**Background**

A packing company runs its own lines and pays for its own repairs. Workers now lift bagged and boxed goods from a moving belt into trays. The company needs a 3+1 axis delta robot: a robot hung over the belt, with three arms that together move a small platform, and a fourth axis that turns the gripper. About 120 will be built a year. This is a mid-priced machine: cost matters, but so do downtime and spare parts.

**Goals**

- Carry 8 kg, gripper included, with its centre of mass up to 100 mm below the tool face.
- Cover a working circle of 1,200 mm over a height of at least 200 mm, then at least 130 mm deeper, narrowing to no less than 700 mm across.
- Accelerate the full payload at 2 g.
- Return to a taught point within 0.1 mm.
- Turn the goods half a turn each way with the vacuum on, at up to 900 degrees a second.
- Stay in one piece if a fault drops the brakes at full speed.
- Let a fitter change a worn joint or a shoulder motor in place, with hand tools.

**Constraints**

- Mass: at most 70 kg.
- The frame has six M10 bolts in three pairs, 120 degrees apart. In each pair the bolts lie on a line 265 mm from the robot's centre, 62 and 122 mm to one side of the arm's radial line.
- Nothing may stand more than 120 mm above the mounting plane.
- Tool face: ISO 9409-1-31.5-4-M5.
- Vacuum arrives by an 8 mm hose.
- A separate cabinet supplies the drives at 200 V, 3.1 kW rated in all, and 24 V for brakes.
- Dry indoor hall, several shifts a day.

**Design reasoning**

### What the arms must carry

The payload lifted at 2 g weighs 8 × 3 × 9.81 = 235 N; I use 240 N. Platform, wrist drive and half of the forearms add about 2.5 kg, so 10.5 kg is accelerated. The hard places are the lower rim, where one arm hangs almost straight down, and a brake that closes at speed.

### Main choices

| Question | Chosen | Alternative | Why it loses |
|---|---|---|---|
| Turning the tool | Servo on the platform | Telescopic shaft from the base | Its length would run from 790 to √(400² + 1,140²) = 1,208 mm and it would tilt 37°; the servo and reducer cost only 0.8 kg |
| Rod joints | Balls in sprung cups | Pinned rod ends | Rods swing asin(600/885) = 43° sideways, far beyond an ordinary rod end |
| Shoulder gearing | Planetary, 3 arcmin | Zero-backlash strain-wave gear | Dearer, for a mid-priced robot; but the planetary's backlash misses a target, see below |
| Base | Flat plate | Casting | 120 a year doesn't repay a pattern and machining |

### Arm and rod lengths

The shoulders sit 220 mm from the centre and 100 mm under the plate's top. The upper arm is 400 mm and the rod 885 mm between balls. The shoulders then work from 29° above level to 93° below, inside a range of 30° up and 95° down. A 350 mm arm would need about 34° up and 100° down for the same space. A 450 mm arm would raise the lifting torque by about a sixth. Rods of 800 mm would swing the cups 49° sideways.

### Shoulder torque

With the platform centred, an arm 30° down has the longest lever: 400 × (cos 30° + 506/726 × sin 30°) = 486 mm. Each shoulder then needs 10.5 × 3 × 9.81 / 3 × 0.486 = 50 N m for the load.

At the lower rim opposite a limb, accelerating outward at 2 g, I estimate 460 N of push in that limb's rods: 460 × 0.4 × 0.80 = 147 N m.

A 1 kW servo gives 3.18 N m. Through 30:1 at 94% that is 89 N m rated and 267 peak, at 3,000/30 = 100 rpm, or 600°/s. The rest of the peak accelerates arm and rotor. Two taper roller bearings in the reducer carry the overhung arm.

Six M8 screws on a 63 mm circle take the torque by friction: 267 / (6 × 0.0315) = 1.4 kN each, where an M8 of class 8.8 holds about 17 × 0.12 = 2 kN. A diamond pin only clocks the arm.

### Rods that a falling brake can't fold

The motor brake holds 8 × 30 = 240 N m at the arm. If it closes at speed, I estimate 2.1 kN in a rod, against 0.97 kN in the worst working move. Both need a test.

- A 16 × 12 carbon tube at 120 GPa buckles at π² × 120,000 × 2,199 / 885² = 3.3 kN.
- Its glue bears 2,100 / (π × 16 × 18) = 2.3 MPa.
- The ball stud's 7 mm neck, 9.3 mm from the ball's centre, sees at most 2,100 × 9.3 / 33.7 = 580 MPa, so the stud is hardened, and then yields at about 1,300.

### Cups that stay on and come off

An acetal liner snaps over each 18 mm ball, and the cup is pressed over the liner. The cup's straight wall takes rod force squarely on both sides of the ball's centre, so that force has no slope to lift the cup. Two springs at each end of a rod pair, stretched 9.5 mm, pull with 2 × 9.5 × 5.9 = 112 N. At 43° of swing about 82 N is left. A punch through the cup's back drives it off for service.

### The wrist

A 100 W servo through 20:1 gives 0.32 × 20 × 0.94 = 6 N m, 18 peak, and 900°/s. Sideways at 2 g the payload pushes 157 N, 149 mm from the middle of the reducer's bearings. A separate bearing in the platform, 32 mm from that point, takes 157 × 149/32 = 0.73 kN against a static rating of 2.9 kN. Brakes that drop at speed may stop the payload at an estimated 10 g, which puts 0.73 × 10/2 = 3.7 kN on it. That is too much: a bearing with a higher static rating must go in, and its size and seat have to be worked out.

The platform's three bars are solid, 46 × 16 mm. Windows would save 0.1 kg, but leave two legs 6 mm wide in each bar, with an estimated 70 MPa of alternating stress in their roots, close to what anodised 6061 bears. A solid bar, 41 mm from ball to hub, sees at most 2 × 970 × 41 × 6 / (46 × 16²) = 41 MPa, were both its rods to pull with the full 0.97 kN.

### Pieces for 120 robots a year

No piece justifies a stamping or die-casting tool. The covers alone get a mould.

| Piece | Material | Process and what it asks |
|---|---|---|
| Base plate | 6061-T6 | Routed flat; holes drilled in a jig located in the bore |
| Drive bracket | 6061-T6 | Milled; bore, face and foot in one set-up |
| Motor adapter | 6061-T6 | Milled; both pilots in one set-up |
| Upper arm | 6061-T6 | Milled; hub pilot and one elbow thread in one set-up, so arms match |
| Platform | 6061-T6 | Milled; pilot and bearing seat in one set-up |
| Cover rail, harness bar | 6061-T6 | Sawn bar, drilled in jigs |
| Clamp collar | C45 | Turned, slit |
| Ball stud | 420 stainless | Turned, hardened, ground |
| Rod end | 7075-T6 | Turned, milled |
| Cup liner | Acetal | Turned in one chucking |
| Stirrup | 304 stainless | Laser-cut, bent, eyes reamed in line |
| Tool flange | 303 stainless | Turned; bore and journal in one chucking |
| Drive cover | PA6 | Moulded as a closed shell, openings routed |
| End plate | 5052-H32 | Laser-cut |
| Socket block | Acetal | Milled |

Motors, reducers, bearings, carbon tubes, springs, bushes, pins, eyes, plugs and air fittings are bought.

### Cables past three moving joints

Each shoulder has its own power and encoder sockets. The wrist's two cables and the hose start at a bar under the plate and follow one limb, with loops at shoulder, elbow and platform. The elbow's loop is 405 mm long for a span of 302; the platform's is 280 for 225. A clip on the platform takes the pull, so the plugs don't.

### Assembly and service

1. Press dowels into the plate; fit brackets, reducers and rails.
2. Fit collar, adapter and motor; tighten the collar through the adapter's plugged hole.
3. Plug in the motors as the studded arms, end plates and sockets go on; fit the eyes and the harness bar, and bolt the base to the frame.
4. Bond the rods in a length jig; build the platform.
5. Grease the liners, snap them on, press on the cups and hook in the springs.
6. Tie the cables, fit the covers, and pin each axis to set its encoder.

For a motor change, the cover slides off after four screws. The motor's two plugs come off, the collar is loosened through its hole, four more screws come out, and the motor pulls back. Arm and reducer stay; the zeroing pin holds the arm, since the brake leaves with the motor.

### Check against the brief

| Target | Verdict |
|---|---|
| 8 kg at 2 g | Missed at the lower rim, see below; elsewhere to be tested. Drive torque suffices where worked. At the rim I estimate about 70 MPa of alternating stress in the arm's top edge, close to what anodised 6061 bears |
| 1,200 mm circle, 200 mm high | Met: 200 mm, from 790 to 990 under the plate's top |
| 130 mm deeper, 700 mm across | Met: 150 mm, ending 800 across |
| 0.1 mm repeatability | Missed in the band where the gears' play opens, see below; elsewhere to be tested |
| Half a turn, 900°/s | Met: the axis turns 360° each way; the gripper's hose must have slack for half a turn |
| Brakes dropped at speed | To be tested with a stronger tool bearing, see the wrist; check that bearing afterwards |
| Joint and motor changed in place | Met |
| 70 kg | To be checked with the changes below: they may add 7 kg at most to the estimated 63 kg as drawn |
| 120 mm above mounting plane | Missed: the covers stand 102 mm high and raised arms 113, but the cables' loop at the elbow at least 131, see below |
| Frame, tool face, 8 mm hose | Met: M10 threads on lines 265 mm from the centre, 62 and 122 mm to one side; four M5 on 31.5 mm round a 20 mm pilot; 8 mm push-in fittings |
| 200 V, 3.1 kW | Met: 3 × 1,000 + 100 W, and 24 V brakes |
| Mid price | Not costed; to be priced before release |
| Dry hall, several shifts | Not shown: the life of liners, bearings, gears and cables, and the motors' mean torque, have to be worked out for the line's cycle |

Repeatability is the main miss. Gravity loads the gears one way in the centre and the other way in the far arm at the rim. Between them lies a band where 3 arcmin can open: 0.00087 × 400 = 0.35 mm at the elbow. The shoulders need a zero-backlash reducer after all; its ratio, its size for 267 N m and its price have to be worked out. Ratio times brake torque must stay within 240 N m: at 50:1 the present brake would put 2.1 × 50/30 = 3.5 kN into a rod that buckles at 3.3. The slim arms also let 8 kg sag by up to an estimated 0.7 mm at the lower rim, so full loads there want gentle moves, where the brief wants 2 g. The arms must be thickened until they bear that with a margin in fatigue; this costs mass and shoulder torque, and the section has to be worked out.

A working space that started 30 mm higher would raise the arms to 34°, and their tips to 400 × sin 34° + 13 − 100 = 137 mm above the mounting plane. At the limit of 30° they stand 113 mm high. The cables' loop goes over the elbow, though, and stands at least 385 × sin 30° + 40 × cos 30° + 4 − 100 = 131 mm high. Even close over the cup it would reach 100 + 13 + 13 = 126 mm, so it must pass the elbow lower down; its way and length have to be worked out for the whole travel of arm and rods.

There are no hard stops; the controller holds the limits and keeps the platform in the working space, since far outside it the cups can meet the arms. Each bracket must get stops for its arm, just past 30° up and 95° down, sized to catch it at full speed; their place beside the screws and how far they give have to be worked out. Between these stops the cups can still meet the arms, if a fault drives one arm up and another down. A sideways crash can knock a cup off, and no tether catches it. Wire tethers must tie every rod to its arm and to the platform; their strength and slack have to be worked out.

I have yet to put these five changes and the stronger tool bearing into the model that follows, and will release it only with all of them.

design.py (build123d, millimetres) builds the pieces and their assembly, and ends with product, the parts list, where each made piece names the folder of its shop programs. Its other words: bodies: what moves as one, the first standing still; joins: how the copies of a body hold; joints: a tree, each at 0 in the pose drawn; loops: pins that close a linkage; couples: gears, screws, belts and cables; cables: drawn only; order: each copy with the way it comes from, and how far; show: about six seconds of the product at work; stands: false if it is held, hung or bolted down; mounted: what a wall, door or bench holds; yearly: how many are made in a year; spec: the ratings, loads, sizes and flows of such a product; drives: what moves each axis; tools: tool points with their payload. Part 1 of 3:

FILE: design.py
"""Ceiling-mounted 3+1 axis delta robot: 8 kg, 1200 mm working diameter."""

import functools
import math

from build123d import *


# ---------------------------------------------------------------- kinematics
LIMBS = (0, 120, 240)  # front, right and rear limb
SHOULDER_R, SHOULDER_DROP = 220, 100  # shoulder axis: from the centre, under the plate's top
ARM_L, ROD_L = 400, 885  # shoulder to elbow, ball to ball
PLATFORM_R, PAIR = 60, 80  # platform balls from the tool axis, spacing of a pair of rods
RAISE = 17  # the arms as drawn, above level
ARM_UP, ARM_DOWN, SIDE_SWING = 30, 95, 50  # travel of the shoulders from level, and of the cups sideways
MASTER_D, MASTER_R, MASTER_ANGLE = 8, 72, -45  # a pin through arm and bracket sets a shoulder's zero

# A drive's frame: origin on the shoulder axis in the arm's middle plane, x outward, y up, z into the cover.
# ---------------------------------------------------------------- base plate
PLATE_T, PLATE_EDGE, LOBE_END, LOBE_SIDE = 25, 158, 300, 16
PLATE_NOTCH_R, PLATE_CORNER_R, PLATE_TIP_R = 7, 3, 0.5  # a lobe's root, its corner beside the arm, and the one at the cover
CENTRE_BORE, CENTRE_RECESS, CENTRE_RECESS_H, CENTRE_PCD = 95, 112, 5, 104
EYE_R, EYE_TURNS = 147, (88, 58, 12)  # lifting eyes: from the centre, and where each faces when tight
MOUNT_X, MOUNT_Z = 45, (62, 122)  # M10 threads for the ceiling frame
CLIP_AT, EARTH_AT = (22, -120), (30, -88)  # under the plate: cable clip of the right limb, earth screw
UNDERSIDE = SHOULDER_DROP - PLATE_T

# ---------------------------------------------------------------- bracket and rails
BRACKET_Z, BRACKET_T = 19, 25
BRACKET_SCREWS, BRACKET_DOWELS = (-55, 0, 55), (-29, 29)
BRACKET_MID = BRACKET_Z + BRACKET_T / 2
DOWEL_D, DOWEL_PRESS = 6, 0.02
# A bracket is set on its two dowels by a round hole and a slot. The slot points at the hole, and takes up the scatter of their distance.
DOWEL_OUT, DOWEL_SEAT, DOWEL_SLOT, DOWEL_PLAY = 6, 7, 8, 0.02  # how far a dowel stands out; depth, length and play of its seat
DOWEL_FIT = DOWEL_D + DOWEL_PLAY  # the slot's width is gauged with pins, to +0.02 / 0
BRACKET_LEAD = 1.5  # leads the cover on, as the rails' mitred ends do
RAIL_W, RAIL_H, RAIL_L, RAIL_Z, RAIL_MITRE = 12, 18, 104, 61, 45
RAIL_SCREWS = (72, 150)
COVER_SCREW_Y, COVER_SCREW_Z = UNDERSIDE - RAIL_H / 2, (33, 142)

# ---------------------------------------------------------------- cover
COVER_HALF, COVER_BOTTOM, COVER_CREASE, COVER_TOP = 79, -81, 80, 202
COVER_CROWN, COVER_BLEND, COVER_EDGE = 54, 60, 26  # radii: hump, crease, all outer edges
COVER_END, COVER_HEEL, COVER_LEAN_R, COVER_BROW = 348, 52, 800, 90  # the closed end and its three arcs
COVER_BROW_Y = 140  # where the end starts to round over
COVER_WALL, COVER_HOLE = 3, 6
COVER_PLAY, COVER_ROOM = 0.3, 2.3  # at routed edges and the springy tops of the sides; at all other moulded faces
COVER_RELIEF = 6  # a hole in the corner of the cut-out
END_PLATE_T = 1.9
HUMP_Z = PLATE_EDGE + END_PLATE_T + COVER_PLAY
CABLE_HOLE, CABLE_HOLE_AT = 50, (-41, 104)
BRACKET_HALF = COVER_HALF - COVER_WALL - COVER_PLAY
RAIL_X = BRACKET_HALF - RAIL_W / 2

# ---------------------------------------------------------------- socket block
BLOCK_T, BLOCK_LOW, BLOCK_HIGH = 22, 77, 133
WELL_D, WELL_H, WELL_AT = 44, 15, (-39.5, 107)
SOCKETS = ((-29, 112), (-50, 112))  # power, encoder
BLOCK_SCREWS, BLOCK_SCREW_SEAT = ((-6, 87.5), (54, 87.5)), 14
BLOCK_Z = PLATE_EDGE + END_PLATE_T

# ---------------------------------------------------------------- shoulder reducer, size 110 with flange output
RATIO_1, RATIO_2 = 6, 5
SUN_1, SUN_2, PLANET = 8.1, 10.8, 16.2  # pitch radii: 18, 24 and 36 teeth of module 0.9
MESH_GAP = 0.05
OUTPUT_D, OUTPUT_PILOT, OUTPUT_PCD = 80, 40, 63
REDUCER_PILOT, REDUCER_FLANGE, REDUCER_FLANGE_T, REDUCER_PCD, REDUCER_BODY = 110, 145, 8, 135, 116
REDUCER_NOSE, REDUCER_BACK, REDUCER_SPIGOT, REDUCER_SPIGOT_H = 20, 116, 70, 4
TAPER_BORE, TAPER_OD, TAPER_W, TAPER_Z = 65, 90, 17, (30.5, 73.5)
STAGE_2_Z, STAGE_2_W, STAGE_1_Z, STAGE_1_W, PLANET_PIN = 51.5, 18, 95.5, 12, 12
SLEEVE_D, SLEEVE_END, SLEEVE_SLIT, SLEEVE_SLIT_Z = 25, 143, 3.2, 121
INPUT_BEARING, INPUT_BEARING_Z = (30, 47, 9), 110
FLANGE_Z = BRACKET_Z + BRACKET_T

# ---------------------------------------------------------------- motor adapter and clamp collar
ADAPTER_W, ADAPTER_T, ADAPTER_CORNER, ADAPTER_PCD, ADAPTER_SEAT, ADAPTER_RECESS = 116, 44, 10, 98, 10, 4
COLLAR_D, COLLAR_W, COLLAR_Z, COLLAR_SLIT, COLLAR_SCREW_X, COLLAR_SEAT = 52, 16, 126, 2, 18, 12
COLLAR_BORE = SLEEVE_D + 0.02
COLLAR_PIN, COLLAR_PIN_L = 3, 16  # stands in one slit of the sleeve, and keeps the collar's slit over the opposite one
PLUG_D, PLUG_PITCH, PLUG_L = 12, 1.5, 12
MOTOR_Z = REDUCER_BACK + ADAPTER_T

# ---------------------------------------------------------------- shoulder servo, 100 frame
MOTOR_W, MOTOR_L, MOTOR_CAP_Z, MOTOR_FLANGE_T = 100, 165, 140, 10
MOTOR_PILOT, MOTOR_PCD, MOTOR_SHAFT, MOTOR_SHAFT_L = 95, 115, 19, 40
STATOR_OD, STATOR_ID, STATOR_Z, STATOR_L = 90, 50, 28, 54
REAR_BEARING_Z, BRAKE_Z, ENCODER_Z = 95, 107, 144
POWER_PLUG_Z, POWER_PLUG_Y, POWER_PLUG_L = 112, 66, 66
SIGNAL_PLUG_Z, SIGNAL_PLUG_Y, SIGNAL_PLUG_L = 152, 50, 42
POWER_THREAD, SIGNAL_THREAD = (26, 14), (14, 8)  # coupling threads: diameter, length

# ---------------------------------------------------------------- upper arm
HUB_R, TIP_R, ARM_W, TIP_W, ARM_CHAMFER = 42, 13, 25, 46, 1.5
FLARE_FROM, FLARE_TO = 190, 360
BELLY_ANGLE, NOSE_ANGLE, NOSE_BLEND = -73.5, 45, 6  # where the lower arc leaves the hub, and where and how round the upper one meets the tip
ARM_HOLES = ((MASTER_R, 0, MASTER_D), (111, 12, 32), (152, 14, 28), (194, 14, 24), (250, 11, 18), (284, 8, 17), (319, 5, 13), (354, 2, 12), (386, 1, 7))
ARM_CENTRE_HOLE, SPIGOT_H = 8, 3
# The hub's dowel is a diamond pin: its two lands clock the arm, and its relieved sides let it stand 0.05 nearer to the pilot or further off.
ARM_DOWEL_SEAT, DIAMOND_D, DIAMOND_LAND, DIAMOND_RELIEF = 8, 5.97, 1.8, 30  # depth in the arm; head, land and angle of the flats
CHANNEL_FROM, CHANNEL_TO, CHANNEL_W, CHANNEL_TOP = 52, 150, 14, -14  # a scoop in the underside, which runs out below the holes
HEAD_SEAT = {5: (9.5, 5.5), 6: (11, 6.5), 8: (14.5, 8.5)}  # counterbores for cap screws

# ---------------------------------------------------------------- ball joints and rods
BALL_D, NECK_D, NECK_R, STUD_CONE = 18, 7, 1.6, 55  # the cone's angle is from the axis
STUD_COLLAR, STUD_FLATS = 17, 15  # the two flats take a spanner
STUD_THREAD, STUD_THREAD_L, STUD_CORE = 10, 18, 8.5
STUD_RELIEF = (7.7, 3, 0.8)  # diameter, width, corner radius
STUD_SEAT = (PAIR - TIP_W) / 2
CUP_D, CUP_END_R, CUP_BODY_L, SLEEVE_OD, CUP_L, CUP_FLAT_L = 26, 10, 58, 21, 72, 32
# The liner springs over the ball and reaches round it, past the equator. The cup's straight seat then keeps it from opening, and takes the
# rod's force square on its wall, on both sides of the equator: that force has no slope on which to lift the cup
CUP_RIM, CUP_RIM_L, CUP_LEAD = 2.5, 13, 0.3  # the rim stands past the ball's centre
LINER_D, LINER_H, LINER_LIP, SEAT_WALL = 21, 10.7, 2.2, 4.5  # the floor, the lip and the end of the straight wall, from the ball's centre
LINER_PRESS, LINER_PLAY = 0.06, 0.1  # half of the play is left once the cup is pressed on
LINER_RELIEF = 0.2  # the liner's cone stays off the seat's, so that it stops on its floor
LINER_WELL, LINER_FLOOR = 6, 1.5  # the well holds food-grade grease; a punch through the cup's hole meets its floor and drives the cup off
TUBE_D, TUBE_WALL, TUBE_SEAT = 16, 2, 18
GLUE_GAP, TUBE_FLOAT = 0.2, 0.5  # the tube floats in its glue, so that a jig sets the length
PUNCH_HOLE, VENT_D, VENT_Z, CORE_D, CORE_Z = 3, 2, 42, 6, 40
PIVOT_Z, PIVOT_D, PIVOT_L = 50, 4, 35
BUSH_D, BUSH_L, BUSH_FLANGE, BUSH_FLANGE_T, BUSH_PLAY, BUSH_FLOAT = 5.5, 4, 9.5, 0.75, 0.04, 0.3
STIRRUP_T, STIRRUP_W, STIRRUP_REACH, STIRRUP_BEND, STIRRUP_EYE, STIRRUP_BLEND = 1.9, 8, 21.5, 2, 11, 3
STIRRUP_GAP = CUP_D + 2 * BUSH_FLANGE_T + BUSH_FLOAT
NOTCH_W, NOTCH_NECK, SPRING_Y = 2, 5.6, 7.5
SPRING_OD, SPRING_WIRE, SPRING_COILS = 9, 1.4, 13

# ---------------------------------------------------------------- platform and fourth axis
PLATFORM_T, PLATFORM_HUB, PLATFORM_BORE, BAR_ROUND = 16, 60, 35, 6
PLATFORM_FILLET = 3.5
EAR_W, EAR_END, AIR_PORT_R, AIR_WAY, EAR_CLIP_AT = 28, 62, 42, 4, (4, 52)  # the ear between the right and the rear limb
BOSS_D, BOSS_END = 52, -19
TOOL_BEARING, TOOL_BEARING_Z, TOOL_BEARING_FIT, TOOL_BEARING_FLOAT = (30, 42, 7), -18.5, 0.01, 0.5  # tight on the flange, sliding in the boss
WRIST_TURN, WRIST_RATIO = LIMBS[1], 20  # the leads leave toward the right limb
WRIST_FOOT, WRIST_FOOT_T, WRIST_PCD, WRIST_BODY, WRIST_SQUARE_Z, WRIST_MOTOR_Z = 57, 4, 50, 40, 42, 66
WRIST_HEAD, WRIST_HEAD_R, WRIST_SEAM, WRIST_LID_T = 42, 5, 0.6, 3
WRIST_FLUTE, WRIST_FLUTE_PCD, WRIST_FLUTE_Z = 7, 43, 15  # four flutes in the reducer's body, under the corners of its head
WRIST_W, WRIST_MOTOR_L, WRIST_CAP_Z, WRIST_FLANGE_T, WRIST_PILOT, WRIST_MOTOR_PCD = 40, 70, 54, 5, 30, 46
# The limp leads are bent down and their sockets tied to the reducer, since the rods sweep the room where they would stand out
WRIST_LEADS, WRIST_OUTLETS, WRIST_LEAD_D, WRIST_LEAD_R = (24, 58), (20, 26), 4, 18  # power and encoder: height on the motor, outlet from its axis
WRIST_LEAD_BOW = 24  # from the outlet to where the first bend's tangents meet; no bend is under three diameters
WRIST_SOCKETS = ((12, 2, 1), (15, 3, -1))  # power and encoder: width, poles in a row, side
WRIST_SOCKET_Z, WRIST_SOCKET_L, WRIST_TIE_Z = 42, 21, 59  # the tie lies above the stirrups' sweep
PLUG_WALL, PLUG_DEPTH, PLUG_BODY, PLUG_PLAY, POLE_PITCH, POLE_D = 1.5, 10, 6, 0.2, 4, 1.2
CATCH_W, CATCH_H, CATCH_Z, LATCH_T = 4, 0.7, -5, 1
WRIST_SHAFT, WRIST_SHOULDER_Z, WRIST_SHAFT_END = 13, 1, -18.5
# Tool flange to ISO 9409-1-31.5-4-M5
FLANGE_D, FLANGE_T, FLANGE_FACE, FLANGE_SHOULDER, FLANGE_TURN = 40, 12.5, -32, 33, 45
FLANGE_PILOT, FLANGE_PILOT_H, FLANGE_PCD, FLANGE_DOWEL, FLANGE_WELL, FLANGE_FLOOR, FLANGE_WEB = 20, 6, 31.5, 5, 10, -19, 4.5
CLAMP_D, CLAMP_Z, CLAMP_CUT, CLAMP_SLIT = 29.6, -10, 1, 3.175  # the flange's clamp hub: one jaw is cut free
CLAMP_SCREW_X, CLAMP_SCREW_Z, CLAMP_SEAT, CLAMP_WELL, CLAMP_KEY_HOLE = 10, -4, 6, 7.5, 4.5
TOOL_MASTER_D, TOOL_MASTER_Z, TOOL_MASTER_H, TOOL_MASTER_ANGLE = 3, -4.5, 5, 210  # a pin through platform and hub sets the tool's zero

# ---------------------------------------------------------------- harness
BAR_L, BAR_W, BAR_T, BAR_PITCH = 104, 22, 12, 24
BAR_Y = -CENTRE_PCD / 4
BAR_SCREW_X = CENTRE_PCD / 2 * math.cos(math.radians(30))
SOCKET_THREAD, SOCKET_PITCH, SOCKET_HOLE, SOCKET_GRIP, SOCKET_L, SOCKET_REAR = 14, 1, 14.5, 15, 22, 16
SOCKET_NUT_D, SOCKET_NUT_H = 18, 3
G18_D, G18_CORE, G18_PITCH, FITTING_H = 9.73, 8.8, 0.907, 21
ELBOW_D, ELBOW_H, ELBOW_REACH = 15, 15, 23.5
HOSE_D, CABLE_D = 8, 5
TIE_W, TIE_T, BUNDLE = 3.6, 1.2, 13.4  # the hose and two cables
ARM_TIES = ((152, 0.15, -11.15, ARM_W), (250, 2.2, -3.55, 32.7))  # from the shoulder; top, bottom and width of the web in the tie
ROD_TIES = (150, 420, 690)  # from the elbow
CLIP_X, EAR_CLIP_X, CLIP_T = 14, 13, 1.2
LUG_T, LOCK_WASHER = 0.8, (5.1, 9.2, 1.2)

PITCH = {3: 0.5, 4: 0.7, 5: 0.8, 6: 1, 8: 1.25, 10: 1.5, 12: 1.75}
CLEAR = {3: 3.4, 4: 4.5, 5: 5.5, 6: 6.6, 8: 9}
CAP_HEAD = {3: (5.5, 2.5), 4: (7, 3), 5: (8.5, 4), 6: (10, 5), 8: (13, 6)}  # ISO 4762: head, key
BUTTON_HEAD = {3: (5.7, 1.65, 2), 4: (7.6, 2.2, 2.5), 5: (9.5, 2.75, 3)}  # ISO 7380: head, height, key
THREAD_DEPTH = {"bracket": 16, "cover": 10, "edge": 14, "reducer": 16, "motor": 18, "stud": 20.5, "wrist": 7, "port": 8, "clip": 10, "tool": 7}
LEAD_IN, EDGE_BREAK, SEAT_PLAY = 0.5, 0.3, 0.03
UP, DOWN = (Align.CENTER, Align.CENTER, Align.MIN), (Align.CENTER, Align.CENTER, Align.MAX)


# ================================================================ shared features
def polar(radius, angle):
    return radius * math.cos(math.radians(angle)), radius * math.sin(math.radians(angle))


def ring_of(pcd, count, start=0):
    return [polar(pcd / 2, start + 360 * k / count) for k in range(count)]


def each_limb(points):
    """Points of the front limb's plan, repeated for all three limbs."""
    return [tuple(Vector(*p).rotate(Axis.Z, a))[:2] for a in LIMBS for p in points]


def plan(x, z):
    """A point of the front drive's frame, seen from above."""
    return -z, -SHOULDER_R - x


def facing(origin, outward):
    return Location(Plane(origin, z_dir=outward))


def half_section(points):
    """The (radius, z) outline of a round piece."""
    with BuildSketch(Plane.XZ) as section:
        Polygon(*points, align=None)
    return section.sketch


def bore(d, depth):
    Cylinder(d / 2, depth, align=DOWN, mode=Mode.SUBTRACT)


def tapped(d, depth):
    """A blind thread, drilled three pitches deeper."""
    bore(d, depth)
    bore(round(d - PITCH[d], 1), depth + 3 * PITCH[d])


def lead_in(d, size=LEAD_IN):
    Cone(d / 2 - size, d / 2 + size, 2 * size, align=DOWN, mode=Mode.SUBTRACT)


def cap_seat(d, depth):
    bore(CLEAR[d], depth)
    bore(*HEAD_SEAT[d])


def slot_outline(plane, grow=0):
    with BuildSketch(plane) as outline:
        SlotOverall(DOWEL_SLOT + 2 * grow, DOWEL_FIT + 2 * grow)
    return outline.sketch


def dowel_slot(plane):
    """A blind slot along the plane's x, with a lead-in: only its flanks meet the dowel."""
    extrude(slot_outline(plane), -DOWEL_SEAT, mode=Mode.SUBTRACT)
    extrude(slot_outline(plane, EDGE_BREAK), -EDGE_BREAK, taper=45, mode=Mode.SUBTRACT)


def rim(part, radius, z):
    return [e for e in part.edges().filter_by(GeomType.CIRCLE) if abs(e.radius - radius) < 1e-3 and abs(e.arc_center.Z - z) < 1e-3]


# ================================================================ base
PLATE_BRACKET_SCREWS = each_limb([plan(x, BRACKET_MID) for x in BRACKET_SCREWS])
PLATE_DOWELS = each_limb([plan(x, BRACKET_MID) for x in BRACKET_DOWELS])
PLATE_RAIL_SCREWS = each_limb([plan(s * RAIL_X, z) for s in (-1, 1) for z in RAIL_SCREWS])
PLATE_MOUNTS = each_limb([plan(MOUNT_X, z) for z in MOUNT_Z])
PLATE_EYES = each_limb([(-EYE_R, 0)])
PLATE_UNDER = [tuple(Vector(CLIP_AT[0] + CLIP_X, CLIP_AT[1]).rotate(Axis.Z, LIMBS[1]))[:2], EARTH_AT]
PLATE_EDGE_HOLES = [Rot(0, 0, a) * facing((*plan(x, PLATE_EDGE), y - SHOULDER_DROP), (-1, 0, 0)) for a in LIMBS for x, y in BLOCK_SCREWS]


def plate_outline():
    notch = (-LOBE_SIDE, -(PLATE_EDGE + LOBE_SIDE / 2) / math.cos(math.radians(30)))
    corners = [(-PLATE_EDGE, -LOBE_END), (-LOBE_SIDE, -LOBE_END), notch]
    with BuildSketch() as outline:
        Polygon(*each_limb(corners), align=None)
        for corner, radius in zip(corners, (PLATE_TIP_R, PLATE_CORNER_R, PLATE_NOTCH_R)):
            fillet([v for v in outline.vertices() if abs(math.hypot(v.X, v.Y) - math.hypot(*corner)) < 1e-3], radius)
    return outline.sketch


def make_base_plate():
    with BuildPart() as plate:
        extrude(plate_outline(), -PLATE_T)
        bore(CENTRE_BORE, PLATE_T)
        bore(CENTRE_RECESS, CENTRE_RECESS_H)
        with Locations(ring_of(CENTRE_PCD, 6, 30)):
            bore(4, PLATE_T)
        with Locations(PLATE_BRACKET_SCREWS):
            cap_seat(8, PLATE_T)
        with Locations(PLATE_RAIL_SCREWS):
            cap_seat(5, PLATE_T)
        with Locations(PLATE_DOWELS):
            bore(DOWEL_D - DOWEL_PRESS, PLATE_T)
            lead_in(DOWEL_D - DOWEL_PRESS, EDGE_BREAK)
        for points, d in ((PLATE_MOUNTS, 10), (PLATE_EYES, 12)):
            with Locations(points):
                bore(d, PLATE_T)
        with Locations([facing((*p, -PLATE_T), (0, 0, -1)) for p in PLATE_UNDER]):
            tapped(5, THREAD_DEPTH["clip"])
        with Locations(PLATE_EDGE_HOLES):
            tapped(5, THREAD_DEPTH["edge"])
    return plate.part


def bracket_outline():
    """It meets the cover only at the screws; below them its sides draw in."""
    side = [(COVER_HALF - COVER_WALL - COVER_ROOM, COVER_BOTTOM + COVER_WALL + COVER_ROOM), (BRACKET_HALF, UNDERSIDE - RAIL_H), (BRACKET_HALF, UNDERSIDE)]
    with BuildSketch() as outline:
        Polygon(*side, *[(-x, y) for x, y in side[::-1]], align=None)
        fillet(outline.vertices().group_by(Axis.Y)[0], COVER_EDGE - COVER_WALL)
    return outline.sketch


BRACKET_SIDE_HOLES = [facing((s * BRACKET_HALF, COVER_SCREW_Y, COVER_SCREW_Z[0] - BRACKET_Z), (s, 0, 0)) for s in (-1, 1)]
BRACKET_HOLE, BRACKET_SLOT = [Plane((x, UNDERSIDE, BRACKET_T / 2), x_dir=(1, 0, 0), z_dir=(0, 1, 0)) for x in BRACKET_DOWELS]
REDUCER_SCREWS, MASTER_AT = ring_of(REDUCER_PCD, 8, 22.5), polar(MASTER_R, MASTER_ANGLE)


def make_drive_bracket():
    with BuildPart() as bracket:
        extrude(bracket_outline(), BRACKET_T)
        chamfer(bracket.edges().group_by(Axis.Z)[-1], BRACKET_LEAD)
        with Locations((0, 0, BRACKET_T)):
            bore(REDUCER_PILOT + SEAT_PLAY, BRACKET_T)
            lead_in(REDUCER_PILOT + SEAT_PLAY)
            with Locations(REDUCER_SCREWS):
                bore(4.2, BRACKET_T)
                bore(5, THREAD_DEPTH["reducer"])
            with Locations(MASTER_AT):
                bore(MASTER_D, BRACKET_T)
        with Locations([facing((x, UNDERSIDE, BRACKET_T / 2), (0, 1, 0)) for x in BRACKET_SCREWS]):
            bore(8, THREAD_DEPTH["bracket"])
            bore(6.8, UNDERSIDE - REDUCER_PILOT / 2 + 1)
        with Locations(BRACKET_HOLE):
            bore(DOWEL_FIT, DOWEL_SEAT)
            bore(DOWEL_D - 0.2, DOWEL_SEAT + 1)
            lead_in(DOWEL_FIT, EDGE_BREAK)
        dowel_slot(BRACKET_SLOT)
        with Locations(BRACKET_SIDE_HOLES):
            tapped(5, THREAD_DEPTH["cover"])
    return bracket.part


RAIL_HOLES = [(facing((0, RAIL_H / 2, z - RAIL_Z), (0, 1, 0)), RAIL_H) for z in RAIL_SCREWS]
RAIL_HOLES.append((facing((RAIL_W / 2, 0, COVER_SCREW_Z[1] - RAIL_Z), (1, 0, 0)), RAIL_W))


def make_cover_rail():
    with BuildPart() as rail:
        Box(RAIL_W, RAIL_H, RAIL_L + RAIL_W, align=UP)
        split(bisect_by=Plane(Pos(0, 0, RAIL_L) * Rot(0, RAIL_MITRE, 0)), keep=Keep.BOTTOM)
        for place, depth in RAIL_HOLES:
            with Locations(place):
                bore(5, depth)
    return rail.part


# ================================================================ cover and what closes it
def cover_section(inset):
    """A box under a round-topped hump, seen along the drive."""
    centre = COVER_TOP - COVER_CROWN
    lean = math.atan2(COVER_HALF, centre - COVER_CREASE) - math.asin(COVER_CROWN / math.hypot(COVER_HALF, centre - COVER_CREASE))
    half, crown, crease = COVER_HALF - inset, COVER_CROWN - inset, COVER_CREASE - inset * math.tan(lean / 2)
    x, y = crown * math.cos(lean), centre + crown * math.sin(lean)
    with BuildSketch() as section:
        with BuildLine():
            Polyline((x, y), (half, crease), (half, COVER_BOTTOM + inset), (-half, COVER_BOTTOM + inset), (-half, crease), (-x, y))
            ThreePointArc((-x, y), (0, centre + crown), (x, y))
        make_face()
        fillet([v for v in section.vertices() if abs(v.Y - crease) < 0.01], COVER_BLEND - inset)
    return section.sketch


def cover_side(inset):
    """The side view: a round heel, an end that leans in, and a brow that runs out over the hump."""
    heel_y = COVER_BOTTOM + COVER_HEEL
    lean = math.degrees(math.asin((COVER_BROW_Y - heel_y) / COVER_LEAN_R))
    with BuildSketch(Plane.ZY) as side:
        with BuildLine():
            floor = Line((0, COVER_BOTTOM + inset), (COVER_END - COVER_HEEL, COVER_BOTTOM + inset))
            heel = JernArc(floor @ 1, floor % 1, COVER_HEEL - inset, 90)
            end = JernArc(heel @ 1, heel % 1, COVER_LEAN_R - inset, lean)
            brow = JernArc(end @ 1, end % 1, COVER_BROW - inset, 75 - lean)
            Polyline(brow @ 1, (0, (brow @ 1).Y), (0, COVER_BOTTOM + inset))
        make_face()
    return side.sketch


@functools.cache
def cover_hull(inset):
    with BuildPart() as hull:
        extrude(cover_section(inset), COVER_END + 10)
        extrude(cover_side(inset), COVER_HALF + 10, both=True, mode=Mode.INTERSECT)
        end = [e for e in hull.edges() if e.center().Z > COVER_END - 70 and e.bounding_box().size.Y > 0.1]
        keels = hull.edges().filter_by(Axis.Z).group_by(Axis.Y)[0]
        fillet(end + list(keels), COVER_EDGE - inset)
    return hull.part


def cover_trim(beyond=0):
    """What is cut away for the bracket and the base plate, in the side view."""
    z0, y, z1 = BRACKET_Z - beyond, UNDERSIDE - COVER_PLAY + beyond, HUMP_Z - beyond
    with BuildSketch(Plane.ZY) as trim:
        Polygon((-20, COVER_BOTTOM - 20), (z0, COVER_BOTTOM - 20), (z0, y), (z1, y), (z1, COVER_TOP + 20), (-20, COVER_TOP + 20), align=None)
    return trim.sketch


COVER_SCREWS = [facing((s * COVER_HALF, COVER_SCREW_Y, z), (s, 0, 0)) for s in (-1, 1) for z in COVER_SCREW_Z]


def make_drive_cover():
    with BuildPart() as cover:
        add(cover_hull(0))
        add(cover_hull(COVER_WALL), mode=Mode.SUBTRACT)
        extrude(cover_trim(), COVER_HALF + 10, both=True, mode=Mode.SUBTRACT)
        with Locations(COVER_SCREWS):
            bore(COVER_HOLE, 2 * COVER_WALL)
        with Locations([facing((s * COVER_HALF, UNDERSIDE - COVER_PLAY, HUMP_Z), (s, 0, 0)) for s in (-1, 1)]):
            bore(COVER_RELIEF, 2 * COVER_WALL)
    return cover.part


def end_plate_outline():
    with BuildSketch() as outline:
        add(cover_section(0))
        with Locations((0, UNDERSIDE)):
            Rectangle(2 * COVER_TOP, COVER_TOP, align=(Align.CENTER, Align.MAX), mode=Mode.SUBTRACT)
        with Locations(CABLE_HOLE_AT):
            Circle(CABLE_HOLE / 2, mode=Mode.SUBTRACT)
        with Locations(BLOCK_SCREWS):
            Circle(CLEAR[5] / 2, mode=Mode.SUBTRACT)
    return outline.sketch


def make_end_plate():
    with BuildPart() as plate:
        extrude(end_plate_outline(), END_PLATE_T)
    return plate.part


def block_outline():
    with BuildSketch() as outline:
        add(cover_section(COVER_WALL + COVER_ROOM))
        with Locations((0, BLOCK_LOW)):
            Rectangle(2 * COVER_HALF, BLOCK_HIGH - BLOCK_LOW, align=(Align.CENTER, Align.MIN), mode=Mode.INTERSECT)
    return outline.sketch


def make_socket_block():
    with BuildPart() as block:
        extrude(block_outline(), BLOCK_T)
        with Locations(facing((*WELL_AT, 0), (0, 0, -1))):
            bore(WELL_D, WELL_H)
        with Locations((0, 0, BLOCK_T)):
            with Locations(SOCKETS):
                bore(SOCKET_HOLE, BLOCK_T)
            with Locations(BLOCK_SCREWS):
                bore(CLEAR[5], BLOCK_T)
                bore(HEAD_SEAT[5][0], BLOCK_T - BLOCK_SCREW_SEAT)
    return block.part


OUTPUT_SCREWS, OUTPUT_DOWEL = ring_of(OUTPUT_PCD, 6, 30), polar(OUTPUT_PCD / 2, 0)
ADAPTER_SCREWS, MOTOR_SCREWS = ring_of(ADAPTER_PCD, 4), ring_of(MOTOR_PCD, 4, 45)
PLANETS_1, PLANETS_2 = ring_of(2 * (SUN_1 + PLANET), 3), ring_of(2 * (SUN_2 + PLANET), 4)


def make_reducer_housing():
    ring_1, ring_2, seat = SUN_1 + 2 * PLANET + MESH_GAP, SUN_2 + 2 * PLANET + MESH_GAP, TAPER_OD / 2
    pilot, flange, body, spigot = REDUCER_PILOT / 2, REDUCER_FLANGE / 2, REDUCER_BODY / 2, REDUCER_SPIGOT / 2
    back, wall, inner = REDUCER_BACK + REDUCER_SPIGOT_H, INPUT_BEARING_Z - 1, INPUT_BEARING[1] / 2
    with BuildPart() as housing:
        revolve(half_section([
            (50, REDUCER_NOSE), (pilot - 1, REDUCER_NOSE), (pilot, REDUCER_NOSE + 1), (pilot, FLANGE_Z), (flange, FLANGE_Z),
            (flange, FLANGE_Z + REDUCER_FLANGE_T), (body, FLANGE_Z + REDUCER_FLANGE_T), (body, REDUCER_BACK), (spigot, REDUCER_BACK),
            (spigot, back - LEAD_IN), (spigot - LEAD_IN, back), (inner - 2, back), (inner - 2, back - 1), (inner, back - 1), (inner, wall), (ring_1, wall),
            (ring_1, TAPER_Z[1] + TAPER_W), (seat, TAPER_Z[1] + TAPER_W), (seat, TAPER_Z[1]), (ring_2, TAPER_Z[1]),
            (ring_2, TAPER_Z[0] + TAPER_W), (seat, TAPER_Z[0] + TAPER_W), (seat, REDUCER_NOSE + 10), (50, REDUCER_NOSE + 10)]), Axis.Z)
        with Locations([(*p, FLANGE_Z + REDUCER_FLANGE_T) for p in REDUCER_SCREWS]):
            bore(CLEAR[5], REDUCER_FLANGE_T)
        with Locations([(*p, REDUCER_BACK) for p in ADAPTER_SCREWS]):
            bore(6, 14)
    return housing.part


def make_reducer_output():
    """Output flange, shaft and the carrier of the second stage."""
    face, journal, cheek = ARM_W / 2, TAPER_BORE / 2, 37
    front, rear = STAGE_2_Z - 0.5, STAGE_2_Z + STAGE_2_W + 0.5
    with BuildPart() as output:
        revolve(half_section([
            (0, face + 6), (OUTPUT_PILOT / 2, face + 6), (OUTPUT_PILOT / 2, face), (OUTPUT_D / 2, face), (OUTPUT_D / 2, TAPER_Z[0] - 0.5),
            (cheek, TAPER_Z[0] - 0.5), (cheek, TAPER_Z[0]), (journal, TAPER_Z[0]), (journal, TAPER_Z[0] + TAPER_W), (cheek, TAPER_Z[0] + TAPER_W),
            (cheek, front), (0, front)]), Axis.Z)
        with Locations([(*p, front) for p in PLANETS_2]):
            Cylinder(PLANET_PIN / 2, rear - front, align=UP)
        revolve(half_section([(12, rear), (cheek, rear), (cheek, TAPER_Z[1]), (journal, TAPER_Z[1]), (journal, TAPER_Z[1] + TAPER_W), (12, TAPER_Z[1] + TAPER_W)]), Axis.Z)
        with Locations([facing((*p, face), (0, 0, -1)) for p in OUTPUT_SCREWS]):
            bore(8, 16)
        with Locations(facing((*OUTPUT_DOWEL, face), (0, 0, -1))):
            bore(DOWEL_D, 8)
    return output.part


def make_reducer_carrier():
    """Carrier of the first stage, with the sun of the second."""
    disc = STAGE_1_Z - 0.5
    with BuildPart() as carrier:
        revolve(half_section([(0, STAGE_2_Z), (SUN_2 - MESH_GAP, STAGE_2_Z), (SUN_2 - MESH_GAP, STAGE_2_Z + STAGE_2_W), (11.95, STAGE_2_Z + STAGE_2_W + 2),
                              (11.95, disc - 4), (33, disc - 4), (33, disc), (0, disc)]), Axis.Z)
        with Locations([(*p, disc) for p in PLANETS_1]):
            Cylinder(PLANET_PIN / 2, STAGE_1_W + 0.5, align=UP)
    return carrier.part


def make_reducer_input():
    """The first sun, with a shoulder for the collar and a sleeve with four open slits for the motor's plain shaft."""
    floor, neck, journal = MOTOR_Z - MOTOR_SHAFT_L - 1, STAGE_1_Z + STAGE_1_W + 1, INPUT_BEARING[0] / 2
    with BuildPart() as sun:
        revolve(half_section([(0, STAGE_1_Z), (SUN_1 - MESH_GAP, STAGE_1_Z), (SUN_1 - MESH_GAP, neck), (journal + 2, neck), (journal + 2, INPUT_BEARING_Z),
                              (journal, INPUT_BEARING_Z), (journal, COLLAR_Z), (SLEEVE_D / 2, COLLAR_Z), (SLEEVE_D / 2, SLEEVE_END - LEAD_IN), (SLEEVE_D / 2 - LEAD_IN, SLEEVE_END),
                              (MOTOR_SHAFT / 2 + LEAD_IN, SLEEVE_END), (MOTOR_SHAFT / 2, SLEEVE_END - LEAD_IN), (MOTOR_SHAFT / 2, floor), (0, floor)]), Axis.Z)
        with BuildSketch(Plane.XY.offset(SLEEVE_SLIT_Z)):
            with PolarLocations(journal, 4):
                Rectangle(journal, SLEEVE_SLIT)
        extrude(amount=SLEEVE_END - SLEEVE_SLIT_Z, mode=Mode.SUBTRACT)
    return sun.part


def make_ring(bore_d, outer_d, width):
    """Planets, and bearing rings with their rolling elements."""
    with BuildPart() as ring:
        Cylinder(outer_d / 2, width, align=UP)
        Hole(bore_d / 2)
    return ring.part


def make_ball_bearing(bore_d, outer_d, width):
    step = (outer_d - bore_d) / 7
    r0, r1 = bore_d / 2, outer_d / 2
    with BuildPart() as bearing:
        revolve(half_section([(r0, 0), (r0 + step, 0), (r0 + step, 0.4), (r1 - step, 0.4), (r1 - step, 0), (r1, 0), (r1, width), (r1 - step, width),
                              (r1 - step, width - 0.4), (r0 + step, width - 0.4), (r0 + step, width), (r0, width)]), Axis.Z)
    return bearing.part


def make_bearing_ring(bore_d, outer_d, width, outer):
    """The inner ring of a sealed ball bearing, or the outer one with the balls and seals."""
    step = (outer_d - bore_d) / 7
    with BuildPart() as ring:
        add(make_ball_bearing(bore_d, outer_d, width))
        Cylinder(bore_d / 2 + step + (0.05 if outer else 0), width, align=UP, mode=Mode.SUBTRACT if outer else Mode.INTERSECT)
    return ring.part


def make_taper_cone():
    with BuildPart() as cone:
        revolve(half_section([(TAPER_BORE / 2, 0), (37, 0), (37, 2), (43, 2), (40.5, TAPER_W - 2), (36, TAPER_W - 2), (36, TAPER_W), (TAPER_BORE / 2, TAPER_W)]), Axis.Z)
    return cone.part


def make_taper_cup():
    with BuildPart() as cup:
        revolve(half_section([(43.05, 2), (TAPER_OD / 2, 2), (TAPER_OD / 2, TAPER_W), (40.55, TAPER_W), (40.55, TAPER_W - 2)]), Axis.Z)
    return cup.part


def make_output_seal():
    lip = OUTPUT_D / 2
    with BuildPart() as seal:
        revolve(half_section([(lip + 1, 0), (50, 0), (50, 10), (48, 10), (48, 2), (lip + 3, 2), (lip + 3, 8), (lip + 1, 8), (lip - 0.4, 6.5), (lip - 0.4, 6), (lip + 1, 4)]), Axis.Z)
    return seal.part


# ================================================================ motor adapter and clamp collar
PLUG_PLACE = facing((COLLAR_SCREW_X, -ADAPTER_W / 2, COLLAR_Z + COLLAR_W / 2 - REDUCER_BACK), (0, -1, 0))
COLLAR_PIN_PLACE = facing((-COLLAR_D / 2, 0, COLLAR_W / 2), (-1, 0, 0))


def adapter_outline():
    with BuildSketch() as outline:
        Rectangle(ADAPTER_W, ADAPTER_W)
        chamfer(outline.vertices(), ADAPTER_CORNER)
    return outline.sketch


def make_motor_adapter():
    with BuildPart() as adapter:
        extrude(adapter_outline(), ADAPTER_T)
        with Locations((0, 0, ADAPTER_T)):
            bore(REDUCER_SPIGOT + SEAT_PLAY, ADAPTER_T)
            bore(MOTOR_PILOT + SEAT_PLAY, ADAPTER_RECESS)
            lead_in(MOTOR_PILOT + SEAT_PLAY)
            with Locations(ADAPTER_SCREWS):
                bore(CLEAR[6], ADAPTER_T)
                bore(HEAD_SEAT[6][0], ADAPTER_T - ADAPTER_SEAT)
            with Locations(MOTOR_SCREWS):
                tapped(8, THREAD_DEPTH["motor"])
        with Locations(facing((0, 0, 0), (0, 0, -1))):
            lead_in(REDUCER_SPIGOT + SEAT_PLAY)
        with Locations(PLUG_PLACE):
            bore(PLUG_D - PLUG_PITCH, ADAPTER_W / 2 - 15)
            bore(PLUG_D, PLUG_L + 3)
    return adapter.part


def make_clamp_collar():
    with BuildPart() as collar:
        Cylinder(COLLAR_D / 2, COLLAR_W, align=UP)
        Hole(COLLAR_BORE / 2)
        chamfer(collar.edges().filter_by(GeomType.CIRCLE), LEAD_IN)
        Box(COLLAR_D, COLLAR_SLIT, COLLAR_W, align=(Align.MIN, Align.CENTER, Align.MIN), mode=Mode.SUBTRACT)
        with Locations(facing((COLLAR_SCREW_X, -COLLAR_D / 2, COLLAR_W / 2), (0, -1, 0))):
            bore(HEAD_SEAT[6][0], COLLAR_D / 2 - COLLAR_SEAT)
            bore(CLEAR[6], COLLAR_D / 2)
            bore(6, COLLAR_D)
        with Locations(COLLAR_PIN_PLACE):
            bore(COLLAR_PIN - DOWEL_PRESS, COLLAR_D / 2)
    return collar.part


# ================================================================ shoulder servo
def servo_section(width, pcd, relief):
    """A square frame with its corners relieved for the mounting screws."""
    with BuildSketch() as section:
        Rectangle(width, width)
        with PolarLocations(pcd / 2 + relief, 4, 45):
            SlotCenterToCenter(2 * relief, 2 * relief, mode=Mode.SUBTRACT)
        Circle(pcd / 2 + relief / 4, mode=Mode.INTERSECT)
    return section.sketch


def make_motor_housing():
    with BuildPart() as housing:
        with BuildSketch():
            RectangleRounded(MOTOR_W, MOTOR_W, 8)
            with Locations(MOTOR_SCREWS):
                Circle(CLEAR[8] / 2, mode=Mode.SUBTRACT)
        extrude(amount=MOTOR_FLANGE_T)
        extrude(servo_section(MOTOR_W, MOTOR_PCD, 8), MOTOR_CAP_Z)
        Cylinder(MOTOR_PILOT / 2, 3, align=DOWN)
        Cylinder(42, MOTOR_L, align=UP)
        with Locations(facing((0, 0, POWER_PLUG_Z), (0, 1, 0))):  # receptacle for power and brake
            Box(36, 36, POWER_PLUG_Y - 6, align=UP)
            Cylinder(POWER_THREAD[0] / 2, POWER_PLUG_Y + POWER_THREAD[1], align=UP)
        with Locations(facing((0, 0, SIGNAL_PLUG_Z), (0, 1, 0))):  # receptacle for the encoder
            Box(20, 20, SIGNAL_PLUG_Y - 3, align=UP)
            Cylinder(SIGNAL_THREAD[0] / 2, SIGNAL_PLUG_Y + SIGNAL_THREAD[1], align=UP)
        revolve(half_section([(0, -3), (10.5, -3), (10.5, 1), (23.5, 1), (23.5, 16), (STATOR_OD / 2, 16), (STATOR_OD / 2, REAR_BEARING_Z - 1), (17.5, REAR_BEARING_Z - 1),
                              (17.5, BRAKE_Z - 1), (14, BRAKE_Z - 1), (14, BRAKE_Z), (40, BRAKE_Z), (40, MOTOR_CAP_Z - 2), (8, MOTOR_CAP_Z - 2), (8, MOTOR_CAP_Z + 1),
                              (38, MOTOR_CAP_Z + 1), (38, MOTOR_L - 3), (0, MOTOR_L - 3)]), Axis.Z, mode=Mode.SUBTRACT)
    return housing.part


def make_stator(outer_d, bore_d, length, head):
    """The lamination stack, with its winding heads at both ends."""
    r0, r1 = bore_d / 2, outer_d / 2
    with BuildPart() as stator:
        revolve(half_section([(r0, 0), (r0 + 1, 0), (r0 + 1, -head), (r1 - 3, -head), (r1 - 3, 0), (r1, 0), (r1, length), (r1 - 3, length),
                              (r1 - 3, length + head), (r0 + 1, length + head), (r0 + 1, length), (r0, length)]), Axis.Z)
    return stator.part


def make_motor_rotor():
    magnets, shaft, end = STATOR_ID / 2 - 0.5, MOTOR_SHAFT / 2, STATOR_Z + STATOR_L
    with BuildPart() as rotor:
        revolve(half_section([(0, -MOTOR_SHAFT_L), (shaft - 1, -MOTOR_SHAFT_L), (shaft, 1 - MOTOR_SHAFT_L), (shaft, -3), (10, -3), (10, 15), (13, 15), (13, STATOR_Z),
                              (magnets, STATOR_Z), (magnets, end), (10, end), (10, REAR_BEARING_Z), (7.5, REAR_BEARING_Z), (7.5, BRAKE_Z), (7, BRAKE_Z),
                              (7, ENCODER_Z), (4.5, ENCODER_Z), (4.5, ENCODER_Z + 7), (0, ENCODER_Z + 7)]), Axis.Z)
    return rotor.part


def make_brake_body():
    """Friction plate, armature and coil body round the disc."""
    with BuildPart() as brake:
        revolve(half_section([(15, 0), (40, 0), (40, 30), (9, 30), (9, 13.2), (34, 13.2), (34, 13), (13, 13), (13, 9), (33, 9), (33, 3), (15, 3)]), Axis.Z)
    return brake.part


def make_brake_disc():
    with BuildPart() as disc:
        revolve(half_section([(7, 1), (12, 1), (12, 3.1), (32, 3.1), (32, 8.9), (12, 8.9), (12, 12), (7, 12)]), Axis.Z)
    return disc.part


def make_encoder_disc(bore_d, outer_d):
    with BuildPart() as disc:
        Cylinder(bore_d / 2 + 2.5, 5, align=UP)
        with Locations((0, 0, 5)):
            Cylinder(outer_d / 2, 1, align=UP)
        Hole(bore_d / 2)
    return disc.part


def make_encoder_board(d, posts):
    """The reading board on three posts, with its chip and its lead's socket."""
    with BuildPart() as board:
        with PolarLocations(d / 2 - 2.5, 3):
            Cylinder(1.5, posts, align=UP)
        with Locations((0, 0, posts)):
            Cylinder(d / 2, 1.2, align=UP)
        with Locations((-d / 8, 0, posts + 1.2)):
            Box(d / 5, d / 5, 1, align=UP)
        with Locations((d / 5, 0, posts + 1.2)):
            Box(d / 10, d / 3, d / 14, align=UP)
    return board.part


def make_cable_plug(socket_d, grip, outer_d, length, cable_d):
    """A straight keyed plug: coupling nut, back shell and cable clamp."""
    r, clamp = outer_d / 2, cable_d / 2 + 3
    with BuildPart() as plug:
        revolve(half_section([(socket_d / 2, 0), (r - 1, 0), (r, 1), (r, grip + 4), (r - 2, grip + 5), (r - 2, 0.65 * length), (clamp, 0.8 * length),
                              (clamp, length), (0, length), (0, grip), (socket_d / 2, grip)]), Axis.Z)
    return plug.part


# ================================================================ upper arm
def arm_outline():
    chin, nose = (ARM_L, -TIP_R), Vector(ARM_L, 0) + Vector(polar(TIP_R, NOSE_ANGLE))
    with BuildSketch() as outline:
        with BuildLine():
            hub = CenterArc((0, 0), HUB_R, 90, 270 + BELLY_ANGLE)
            TangentArc(hub @ 1, chin, tangent=hub % 1)
            ThreePointArc(chin, (ARM_L + TIP_R, 0), nose)
            TangentArc(hub @ 0, nose, tangent=(1, 0))
        make_face()
        fillet([v for v in outline.vertices() if v.X > FLARE_TO], NOSE_BLEND)
    return outline.sketch


def arm_channel():
    with BuildSketch(Plane.XZ.offset(-CHANNEL_TOP)) as channel:
        with Locations(((CHANNEL_FROM + CHANNEL_TO) / 2, 0)):
            SlotOverall(CHANNEL_TO - CHANNEL_FROM, CHANNEL_W)
    return channel.sketch


def arm_slab(start, end, width, flare=0):
    """A length of the arm between two flat flanks, with its edges chamfered."""
    flank = [(x, width / 2 + flare * (x - FLARE_FROM)) for x in (start, end)]
    with BuildPart() as slab:
        extrude(arm_outline(), TIP_W, both=True)
        with BuildSketch(Plane.XZ):
            Polygon(*[(x, -z) for x, z in flank], *flank[::-1], align=None)
        extrude(amount=2 * HUB_R, both=True, mode=Mode.INTERSECT)
        chamfer(slab.edges().filter_by(GeomType.LINE, reverse=True), ARM_CHAMFER)
    return slab.part

def make_upper_arm():
    end, flare = ARM_L + 2 * TIP_R, (TIP_W - ARM_W) / 2 / (FLARE_TO - FLARE_FROM)
    with BuildPart() as arm:
        add(arm_slab(FLARE_FROM / 2, ARM_L - TIP_R, ARM_W, flare))
        add(arm_slab(0, end, TIP_W), mode=Mode.INTERSECT)
        add(arm_slab(FLARE_TO + TIP_R, end, TIP_W))
        add(arm_slab(-2 * HUB_R, FLARE_TO, ARM_W))
        with Locations((0, 0, ARM_W / 2)):
            Cylinder(OUTPUT_PILOT / 2 - SEAT_PLAY / 2, SPIGOT_H, align=UP)
        chamfer(rim(arm, OUTPUT_PILOT / 2 - SEAT_PLAY / 2, ARM_W / 2 + SPIGOT_H), LEAD_IN)
        for x, y, d in ((0, 0, ARM_CENTRE_HOLE), *ARM_HOLES):
            with Locations((x, y)):
                Hole(d / 2)
        with Locations([facing((*p, -ARM_W / 2), (0, 0, -1)) for p in OUTPUT_SCREWS]):
            cap_seat(8, ARM_W)
        with Locations((*OUTPUT_DOWEL, ARM_W / 2)):
            bore(DOWEL_D - DOWEL_PRESS, ARM_DOWEL_SEAT)
            bore(DOWEL_D - 0.2, ARM_DOWEL_SEAT + 1)
            lead_in(DOWEL_D - DOWEL_PRESS, EDGE_BREAK)
        with Locations([facing((ARM_L, 0, s * TIP_W / 2), (0, 0, s)) for s in (-1, 1)]):
            bore(STUD_THREAD, THREAD_DEPTH["stud"])
            bore(STUD_CORE, TIP_W)
        extrude(arm_channel(), 2 * HUB_R, mode=Mode.SUBTRACT)
    return arm.part


# ================================================================ forearms
NECK_AT = Vector(NECK_D / 2 + NECK_R, math.sqrt((BALL_D / 2 + NECK_R) ** 2 - (NECK_D / 2 + NECK_R) ** 2))


def stud_profile():
    """Ball, neck and the cone that rises to the collar: from the pole, in (radius, z)."""
    r = BALL_D / 2
    throat, foot = NECK_AT * (r / (r + NECK_R)), NECK_AT + Vector(polar(NECK_R, 180 - STUD_CONE))
    with BuildLine() as profile:
        ThreePointArc((0, -r), (r, 0), throat)
        ThreePointArc(throat, NECK_AT - Vector(NECK_R, 0), foot)
        PolarLine(foot, STUD_COLLAR / 2 - foot.X, 90 - STUD_CONE, length_mode=LengthMode.HORIZONTAL)
    return profile.line


def make_ball_stud():
    profile, end, shank = stud_profile(), STUD_SEAT + STUD_THREAD_L, STUD_THREAD / 2
    relief_r, relief_z = STUD_RELIEF[0] / 2, STUD_SEAT + STUD_RELIEF[1]
    shoulder = profile.vertices().sort_by(Axis.Y)[-1]
    with BuildPart() as stud:
        with BuildSketch(Plane.XZ) as section:
            with BuildLine():
                add(profile)
                Polyline((shoulder.X, shoulder.Y), (shoulder.X, STUD_SEAT), (relief_r, STUD_SEAT), (relief_r, relief_z), (shank, relief_z), (shank, end - 1),
                         (shank - 1, end), (0, end), (0, -BALL_D / 2))
            make_face()
            fillet([v for v in section.vertices() if abs(v.X - relief_r) < 1e-3], STUD_RELIEF[2])
        revolve(axis=Axis.Z)
        with BuildSketch(Plane.XY.offset(BALL_D / 2)):
            Circle(STUD_COLLAR)
            Rectangle(STUD_FLATS, 2 * STUD_COLLAR, mode=Mode.SUBTRACT)
        extrude(amount=STUD_SEAT, mode=Mode.SUBTRACT)
    return stud.part


SEAT_FLOOR_R = LINER_D / 2 - (LINER_H - SEAT_WALL)


def make_rod_end():
    """Origin at the ball's centre, z along the rod; the cup opens toward +x."""
    r, step = CUP_D / 2, (CUP_D - SLEEVE_OD) / 2
    with BuildPart() as end:
        revolve(half_section([(0, -r), (r, -r), (r, CUP_BODY_L), (r - step, CUP_BODY_L + step), (r - step, CUP_L), (0, CUP_L)]), Axis.Z)
        fillet(rim(end, r, -r), CUP_END_R)
        with BuildSketch(Plane.XZ):
            Polygon((CUP_RIM, -CUP_D), (CUP_D, -CUP_D), (CUP_D, CUP_FLAT_L + CUP_D), (0, CUP_FLAT_L), (0, CUP_RIM_L), (CUP_RIM, CUP_RIM_L), align=None)
        extrude(amount=CUP_D, both=True, mode=Mode.SUBTRACT)
        with Locations(facing((CUP_RIM, 0, 0), (1, 0, 0))):
            bore(LINER_D, CUP_RIM + SEAT_WALL)
            lead_in(LINER_D, CUP_LEAD)
            with Locations((0, 0, -CUP_RIM - SEAT_WALL)):
                Cone(SEAT_FLOOR_R, LINER_D / 2, LINER_H - SEAT_WALL, align=DOWN, mode=Mode.SUBTRACT)
        with Locations((0, 0, CUP_L)):
            bore(TUBE_D + GLUE_GAP, TUBE_SEAT + TUBE_FLOAT)
            lead_in(TUBE_D + GLUE_GAP)
            bore(CORE_D, CUP_L - CORE_Z)
        for z, d in ((0, PUNCH_HOLE), (VENT_Z, VENT_D)):
            with Locations(facing((-r, 0, z), (-1, 0, 0))):
                bore(d, r)
        with Locations(facing((0, r, PIVOT_Z), (0, 1, 0))):
            bore(PIVOT_D - DOWEL_PRESS, CUP_D)
    return end.part


LINER_OD, LINER_SEAT = LINER_D + LINER_PRESS, (BALL_D + LINER_PLAY) / 2
LINER_MOUTH = math.sqrt(LINER_SEAT ** 2 - LINER_LIP ** 2)  # radius: the mouth is 0.44 narrower than the ball, and stretches 2.5 % to pass it
LINER_CHAMFER = LINER_OD / 2 - SEAT_FLOOR_R + LINER_RELIEF


def make_cup_liner():
    r, well, floor = LINER_OD / 2, LINER_WELL / 2, LINER_FLOOR - LINER_H
    lip, brink = (LINER_MOUTH, LINER_LIP), (well, -math.sqrt(LINER_SEAT ** 2 - well ** 2))
    with BuildPart() as liner:
        with BuildSketch(Plane.XZ):
            with BuildLine():
                Polyline(lip, (r, LINER_LIP), (r, LINER_CHAMFER - LINER_H), (r - LINER_CHAMFER, -LINER_H), (0, -LINER_H), (0, floor), (well, floor), brink)
                RadiusArc(brink, lip, -LINER_SEAT)
            make_face()
        revolve(axis=Axis.Z)
    return liner.part


def make_rod_tube():
    return make_ring(TUBE_D - 2 * TUBE_WALL, TUBE_D, ROD_L - 2 * (CUP_L - TUBE_SEAT))


def make_stirrup():
    """Origin on its pivot; the bridge lies toward +x, with a pair of notches for each spring's hook."""
    inner, outer = STIRRUP_GAP / 2, STIRRUP_GAP / 2 + STIRRUP_T
    with BuildPart() as stirrup:
        with BuildSketch() as strip:
            for reach, half, radius, mode in ((STIRRUP_REACH + STIRRUP_T, outer, STIRRUP_BEND + STIRRUP_T, Mode.ADD), (STIRRUP_REACH, inner, STIRRUP_BEND, Mode.SUBTRACT)):
                RectangleRounded(2 * reach, 2 * half, radius, mode=mode)
        extrude(amount=STIRRUP_EYE / 2 + 1, both=True)
        with BuildSketch(Plane.XZ) as leg:
            Circle(STIRRUP_EYE / 2)
            Rectangle(STIRRUP_GAP, STIRRUP_W, align=(Align.MIN, Align.CENTER))
            fillet([v for v in leg.vertices() if 0 < v.X < STIRRUP_EYE / 2], STIRRUP_BLEND)
            Circle(BUSH_D / 2, mode=Mode.SUBTRACT)
        extrude(amount=STIRRUP_GAP, both=True, mode=Mode.INTERSECT)
        with BuildSketch(Plane.YZ):
            with GridLocations(2 * SPRING_Y, NOTCH_NECK + STIRRUP_W, 2, 2):
                SlotOverall(STIRRUP_W, NOTCH_W, rotation=90)
        extrude(amount=STIRRUP_GAP, mode=Mode.SUBTRACT)
    return stirrup.part


def make_stirrup_bush():
    """Its flange bears on z = 0, inside the stirrup's leg, and keeps that off the rod end."""
    r0, r1, end = (PIVOT_D + BUSH_PLAY) / 2, BUSH_D / 2, BUSH_FLANGE_T - BUSH_L
    with BuildPart() as bush:
        revolve(half_section([(r0, end), (r1 - 0.3, end), (r1, end + LEAD_IN), (r1, 0), (BUSH_FLANGE / 2, 0), (BUSH_FLANGE / 2, BUSH_FLANGE_T), (r0, BUSH_FLANGE_T)]), Axis.Z)
    return bush.part


HOOK_X = PAIR / 2 - STIRRUP_REACH - math.sqrt((SPRING_OD / 2 - SPRING_WIRE) ** 2 - (NOTCH_NECK / 2) ** 2)


def make_cup_spring():
    """As stretched between two stirrups, along x."""
    mean, wire = (SPRING_OD - SPRING_WIRE) / 2, SPRING_WIRE / 2
    half = HOOK_X - mean
    with BuildPart() as spring:
        with BuildSketch():
            with Locations((0, mean)):
                Rectangle(2 * half, wire)
                with GridLocations(2 * half / SPRING_COILS, 0, SPRING_COILS + 1, 1):
                    RegularPolygon(wire, 6)
        revolve(axis=Axis.X)
        with GridLocations(2 * half, 0, 2, 1):
            Box(wire, wire, 2 * mean)
        with GridLocations(2 * HOOK_X, 0, 2, 1):
            Torus(mean, wire, rotation=(90, 0, 0))
    return spring.part


# ================================================================ platform and fourth axis
PLATFORM_OUT = PLATFORM_R + PLATFORM_T / 2
STUD_SEATS = [Rot(0, 0, a) * facing((s * TIP_W / 2, -PLATFORM_R, 0), (s, 0, 0)) for a in LIMBS for s in (-1, 1)]
WRIST_SCREWS = ring_of(WRIST_PCD, 4, WRIST_TURN)
EAR_SCREW = (EAR_CLIP_AT[0] - EAR_CLIP_X, EAR_CLIP_AT[1])
AIR_INLET, AIR_OUTLET = facing((0, EAR_END, 0), (0, 1, 0)), facing((0, AIR_PORT_R, -PLATFORM_T / 2), (0, 0, -1))
AIR_CROSSING, PORT_CORE_H = Pos(0, 0, (G18_CORE - AIR_WAY) / 2) * AIR_INLET, THREAD_DEPTH["port"] + 3 * G18_PITCH
KEY_HOLE = Rot(0, 0, FLANGE_TURN) * facing((CLAMP_SCREW_X, -PLATFORM_HUB / 2, CLAMP_SCREW_Z), (0, -1, 0))
TOOL_SEAT_D, TOOL_SEAT_H = TOOL_BEARING[1] + TOOL_BEARING_FIT, TOOL_BEARING_Z + TOOL_BEARING[2] + TOOL_BEARING_FLOAT - BOSS_END


def tool_master(diameter, turn=0):
    """Where the tool's zeroing pin enters a round face."""
    outward = polar(1, TOOL_MASTER_ANGLE - turn)
    return facing((*polar(diameter / 2, TOOL_MASTER_ANGLE - turn), TOOL_MASTER_Z), (*outward, 0))


def platform_outline():
    with BuildSketch() as outline:
        Circle(PLATFORM_HUB / 2)
        with PolarLocations(PLATFORM_OUT / 2, 3, -90):
            Rectangle(PLATFORM_OUT, TIP_W)
        RectangleRounded(EAR_W, EAR_END, PLATFORM_FILLET, align=(Align.CENTER, Align.MIN))
        fillet([v for v in outline.vertices() if math.hypot(v.X, v.Y) < AIR_PORT_R - 1], PLATFORM_FILLET)
    return outline.sketch
